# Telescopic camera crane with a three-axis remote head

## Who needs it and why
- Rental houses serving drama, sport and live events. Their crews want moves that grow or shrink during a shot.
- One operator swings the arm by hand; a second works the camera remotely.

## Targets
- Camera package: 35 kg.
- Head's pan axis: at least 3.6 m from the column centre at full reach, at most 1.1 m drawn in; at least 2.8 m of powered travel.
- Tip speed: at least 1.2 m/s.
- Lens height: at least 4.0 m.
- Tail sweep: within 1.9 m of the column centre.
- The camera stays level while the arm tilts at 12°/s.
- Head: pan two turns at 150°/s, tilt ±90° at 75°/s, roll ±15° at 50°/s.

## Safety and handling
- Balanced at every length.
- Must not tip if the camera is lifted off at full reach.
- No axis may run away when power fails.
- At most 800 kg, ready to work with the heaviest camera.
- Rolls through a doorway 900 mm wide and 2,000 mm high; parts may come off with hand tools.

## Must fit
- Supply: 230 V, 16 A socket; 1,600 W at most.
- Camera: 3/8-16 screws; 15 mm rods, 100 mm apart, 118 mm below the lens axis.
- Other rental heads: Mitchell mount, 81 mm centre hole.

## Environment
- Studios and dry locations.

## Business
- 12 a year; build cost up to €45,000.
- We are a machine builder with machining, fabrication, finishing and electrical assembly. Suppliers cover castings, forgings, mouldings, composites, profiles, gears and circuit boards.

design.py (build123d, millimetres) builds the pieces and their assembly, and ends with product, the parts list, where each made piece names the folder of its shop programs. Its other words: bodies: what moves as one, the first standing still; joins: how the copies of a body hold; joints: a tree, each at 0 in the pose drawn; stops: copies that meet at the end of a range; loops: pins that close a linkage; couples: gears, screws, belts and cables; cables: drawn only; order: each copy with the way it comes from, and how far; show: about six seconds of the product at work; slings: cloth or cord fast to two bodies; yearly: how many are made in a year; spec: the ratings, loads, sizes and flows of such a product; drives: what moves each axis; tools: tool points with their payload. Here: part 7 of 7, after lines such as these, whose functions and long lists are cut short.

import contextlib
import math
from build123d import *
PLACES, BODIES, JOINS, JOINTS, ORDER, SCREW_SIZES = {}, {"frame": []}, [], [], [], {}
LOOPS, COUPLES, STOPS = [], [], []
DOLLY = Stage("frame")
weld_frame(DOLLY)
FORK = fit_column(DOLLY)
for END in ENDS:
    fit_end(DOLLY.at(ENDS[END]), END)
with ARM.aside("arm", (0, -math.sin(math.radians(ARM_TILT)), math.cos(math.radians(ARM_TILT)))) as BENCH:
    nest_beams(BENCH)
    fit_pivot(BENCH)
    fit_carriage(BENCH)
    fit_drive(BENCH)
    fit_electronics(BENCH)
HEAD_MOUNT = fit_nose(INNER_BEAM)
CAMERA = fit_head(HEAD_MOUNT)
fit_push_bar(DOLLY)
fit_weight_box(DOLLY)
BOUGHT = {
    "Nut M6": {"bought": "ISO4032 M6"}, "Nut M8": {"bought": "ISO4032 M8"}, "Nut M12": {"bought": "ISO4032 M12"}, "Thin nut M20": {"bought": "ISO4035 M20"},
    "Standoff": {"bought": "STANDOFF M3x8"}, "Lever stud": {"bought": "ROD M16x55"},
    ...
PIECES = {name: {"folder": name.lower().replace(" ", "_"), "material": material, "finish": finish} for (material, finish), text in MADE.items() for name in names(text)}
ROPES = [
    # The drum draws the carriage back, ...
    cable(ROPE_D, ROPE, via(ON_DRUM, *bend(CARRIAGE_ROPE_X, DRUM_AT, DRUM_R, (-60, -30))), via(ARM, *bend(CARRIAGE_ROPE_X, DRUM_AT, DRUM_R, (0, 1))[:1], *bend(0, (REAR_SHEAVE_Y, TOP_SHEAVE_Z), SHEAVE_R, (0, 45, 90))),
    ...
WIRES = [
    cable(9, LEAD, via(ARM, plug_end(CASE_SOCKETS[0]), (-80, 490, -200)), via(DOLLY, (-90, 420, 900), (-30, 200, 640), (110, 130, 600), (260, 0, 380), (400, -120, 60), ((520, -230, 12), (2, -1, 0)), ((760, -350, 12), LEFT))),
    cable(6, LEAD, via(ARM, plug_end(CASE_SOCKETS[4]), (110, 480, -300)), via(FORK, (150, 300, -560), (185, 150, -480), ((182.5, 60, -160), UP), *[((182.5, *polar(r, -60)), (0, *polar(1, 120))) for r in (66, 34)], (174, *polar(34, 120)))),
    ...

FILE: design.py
product = {
    "name": "Telescopic camera crane with three-axis remote head",
    "yearly": 12,
    "pieces": {**PIECES, **BOUGHT},
    "bodies": BODIES,
    "joins": JOINS,
    "joints": JOINTS,
    "loops": LOOPS,
    "couples": COUPLES,
    "stops": STOPS,
    "slings": [["Front bellows-1", "inner beam", "level"], ["Rear bellows-1", "inner beam", "level"]],
    "drives": [
        {"joint": "telescope", "by": ["Telescope motor-1", "Telescope motor shaft-1"], "rated": 900, "peak": 2400, "speed": 720, "brake": True},  # 26 N m x 48 / 22 x 0.95 on the drum's radius
        {"joint": "level", "by": ["Level motor-1", "Level motor shaft-1"], "rated": 340, "peak": 480, "speed": 15},  # 7.5 N m x 108 x 0.42; the worm locks itself
        {"joint": "head pan", "by": ["Pan stator-1", "Pan rotor-1"], "rated": 32, "peak": 82, "speed": 180},  # 0.5 N m x 100 x 0.64
        {"joint": "head tilt", "by": ["Tilt motor-1", "Tilt motor shaft-1"], "rated": 27, "peak": 50, "speed": 90},  # 20 N m x 28 / 20 x 0.96
        {"joint": "head roll", "by": ["Roll motor-1", "Roll motor shaft-1"], "rated": 22, "peak": 45, "speed": 60},  # 1.5 N m x 16 x 0.92
    ],
    "tools": [{"on": "Camera plate-1", "at": CAMERA.point(), "payload_kg": 35}],
    "cables": ROPES + WIRES,
    "order": ORDER,
    "show": [
        {"move": {"telescope": 600, "head pan": -70}, "seconds": 2},
        {"move": {"pan": 35, "tilt": -12, "level": -12, "head tilt": 25, "head roll": 15}, "seconds": 2},
        {"move": {"telescope": -400, "pan": 0, "tilt": 0, "level": 0, "head pan": 0, "head tilt": 0, "head roll": -15}, "seconds": 2.5},
    ],
    "spec": {"grams": 700000, "volts": 230, "watts": 1600},
}
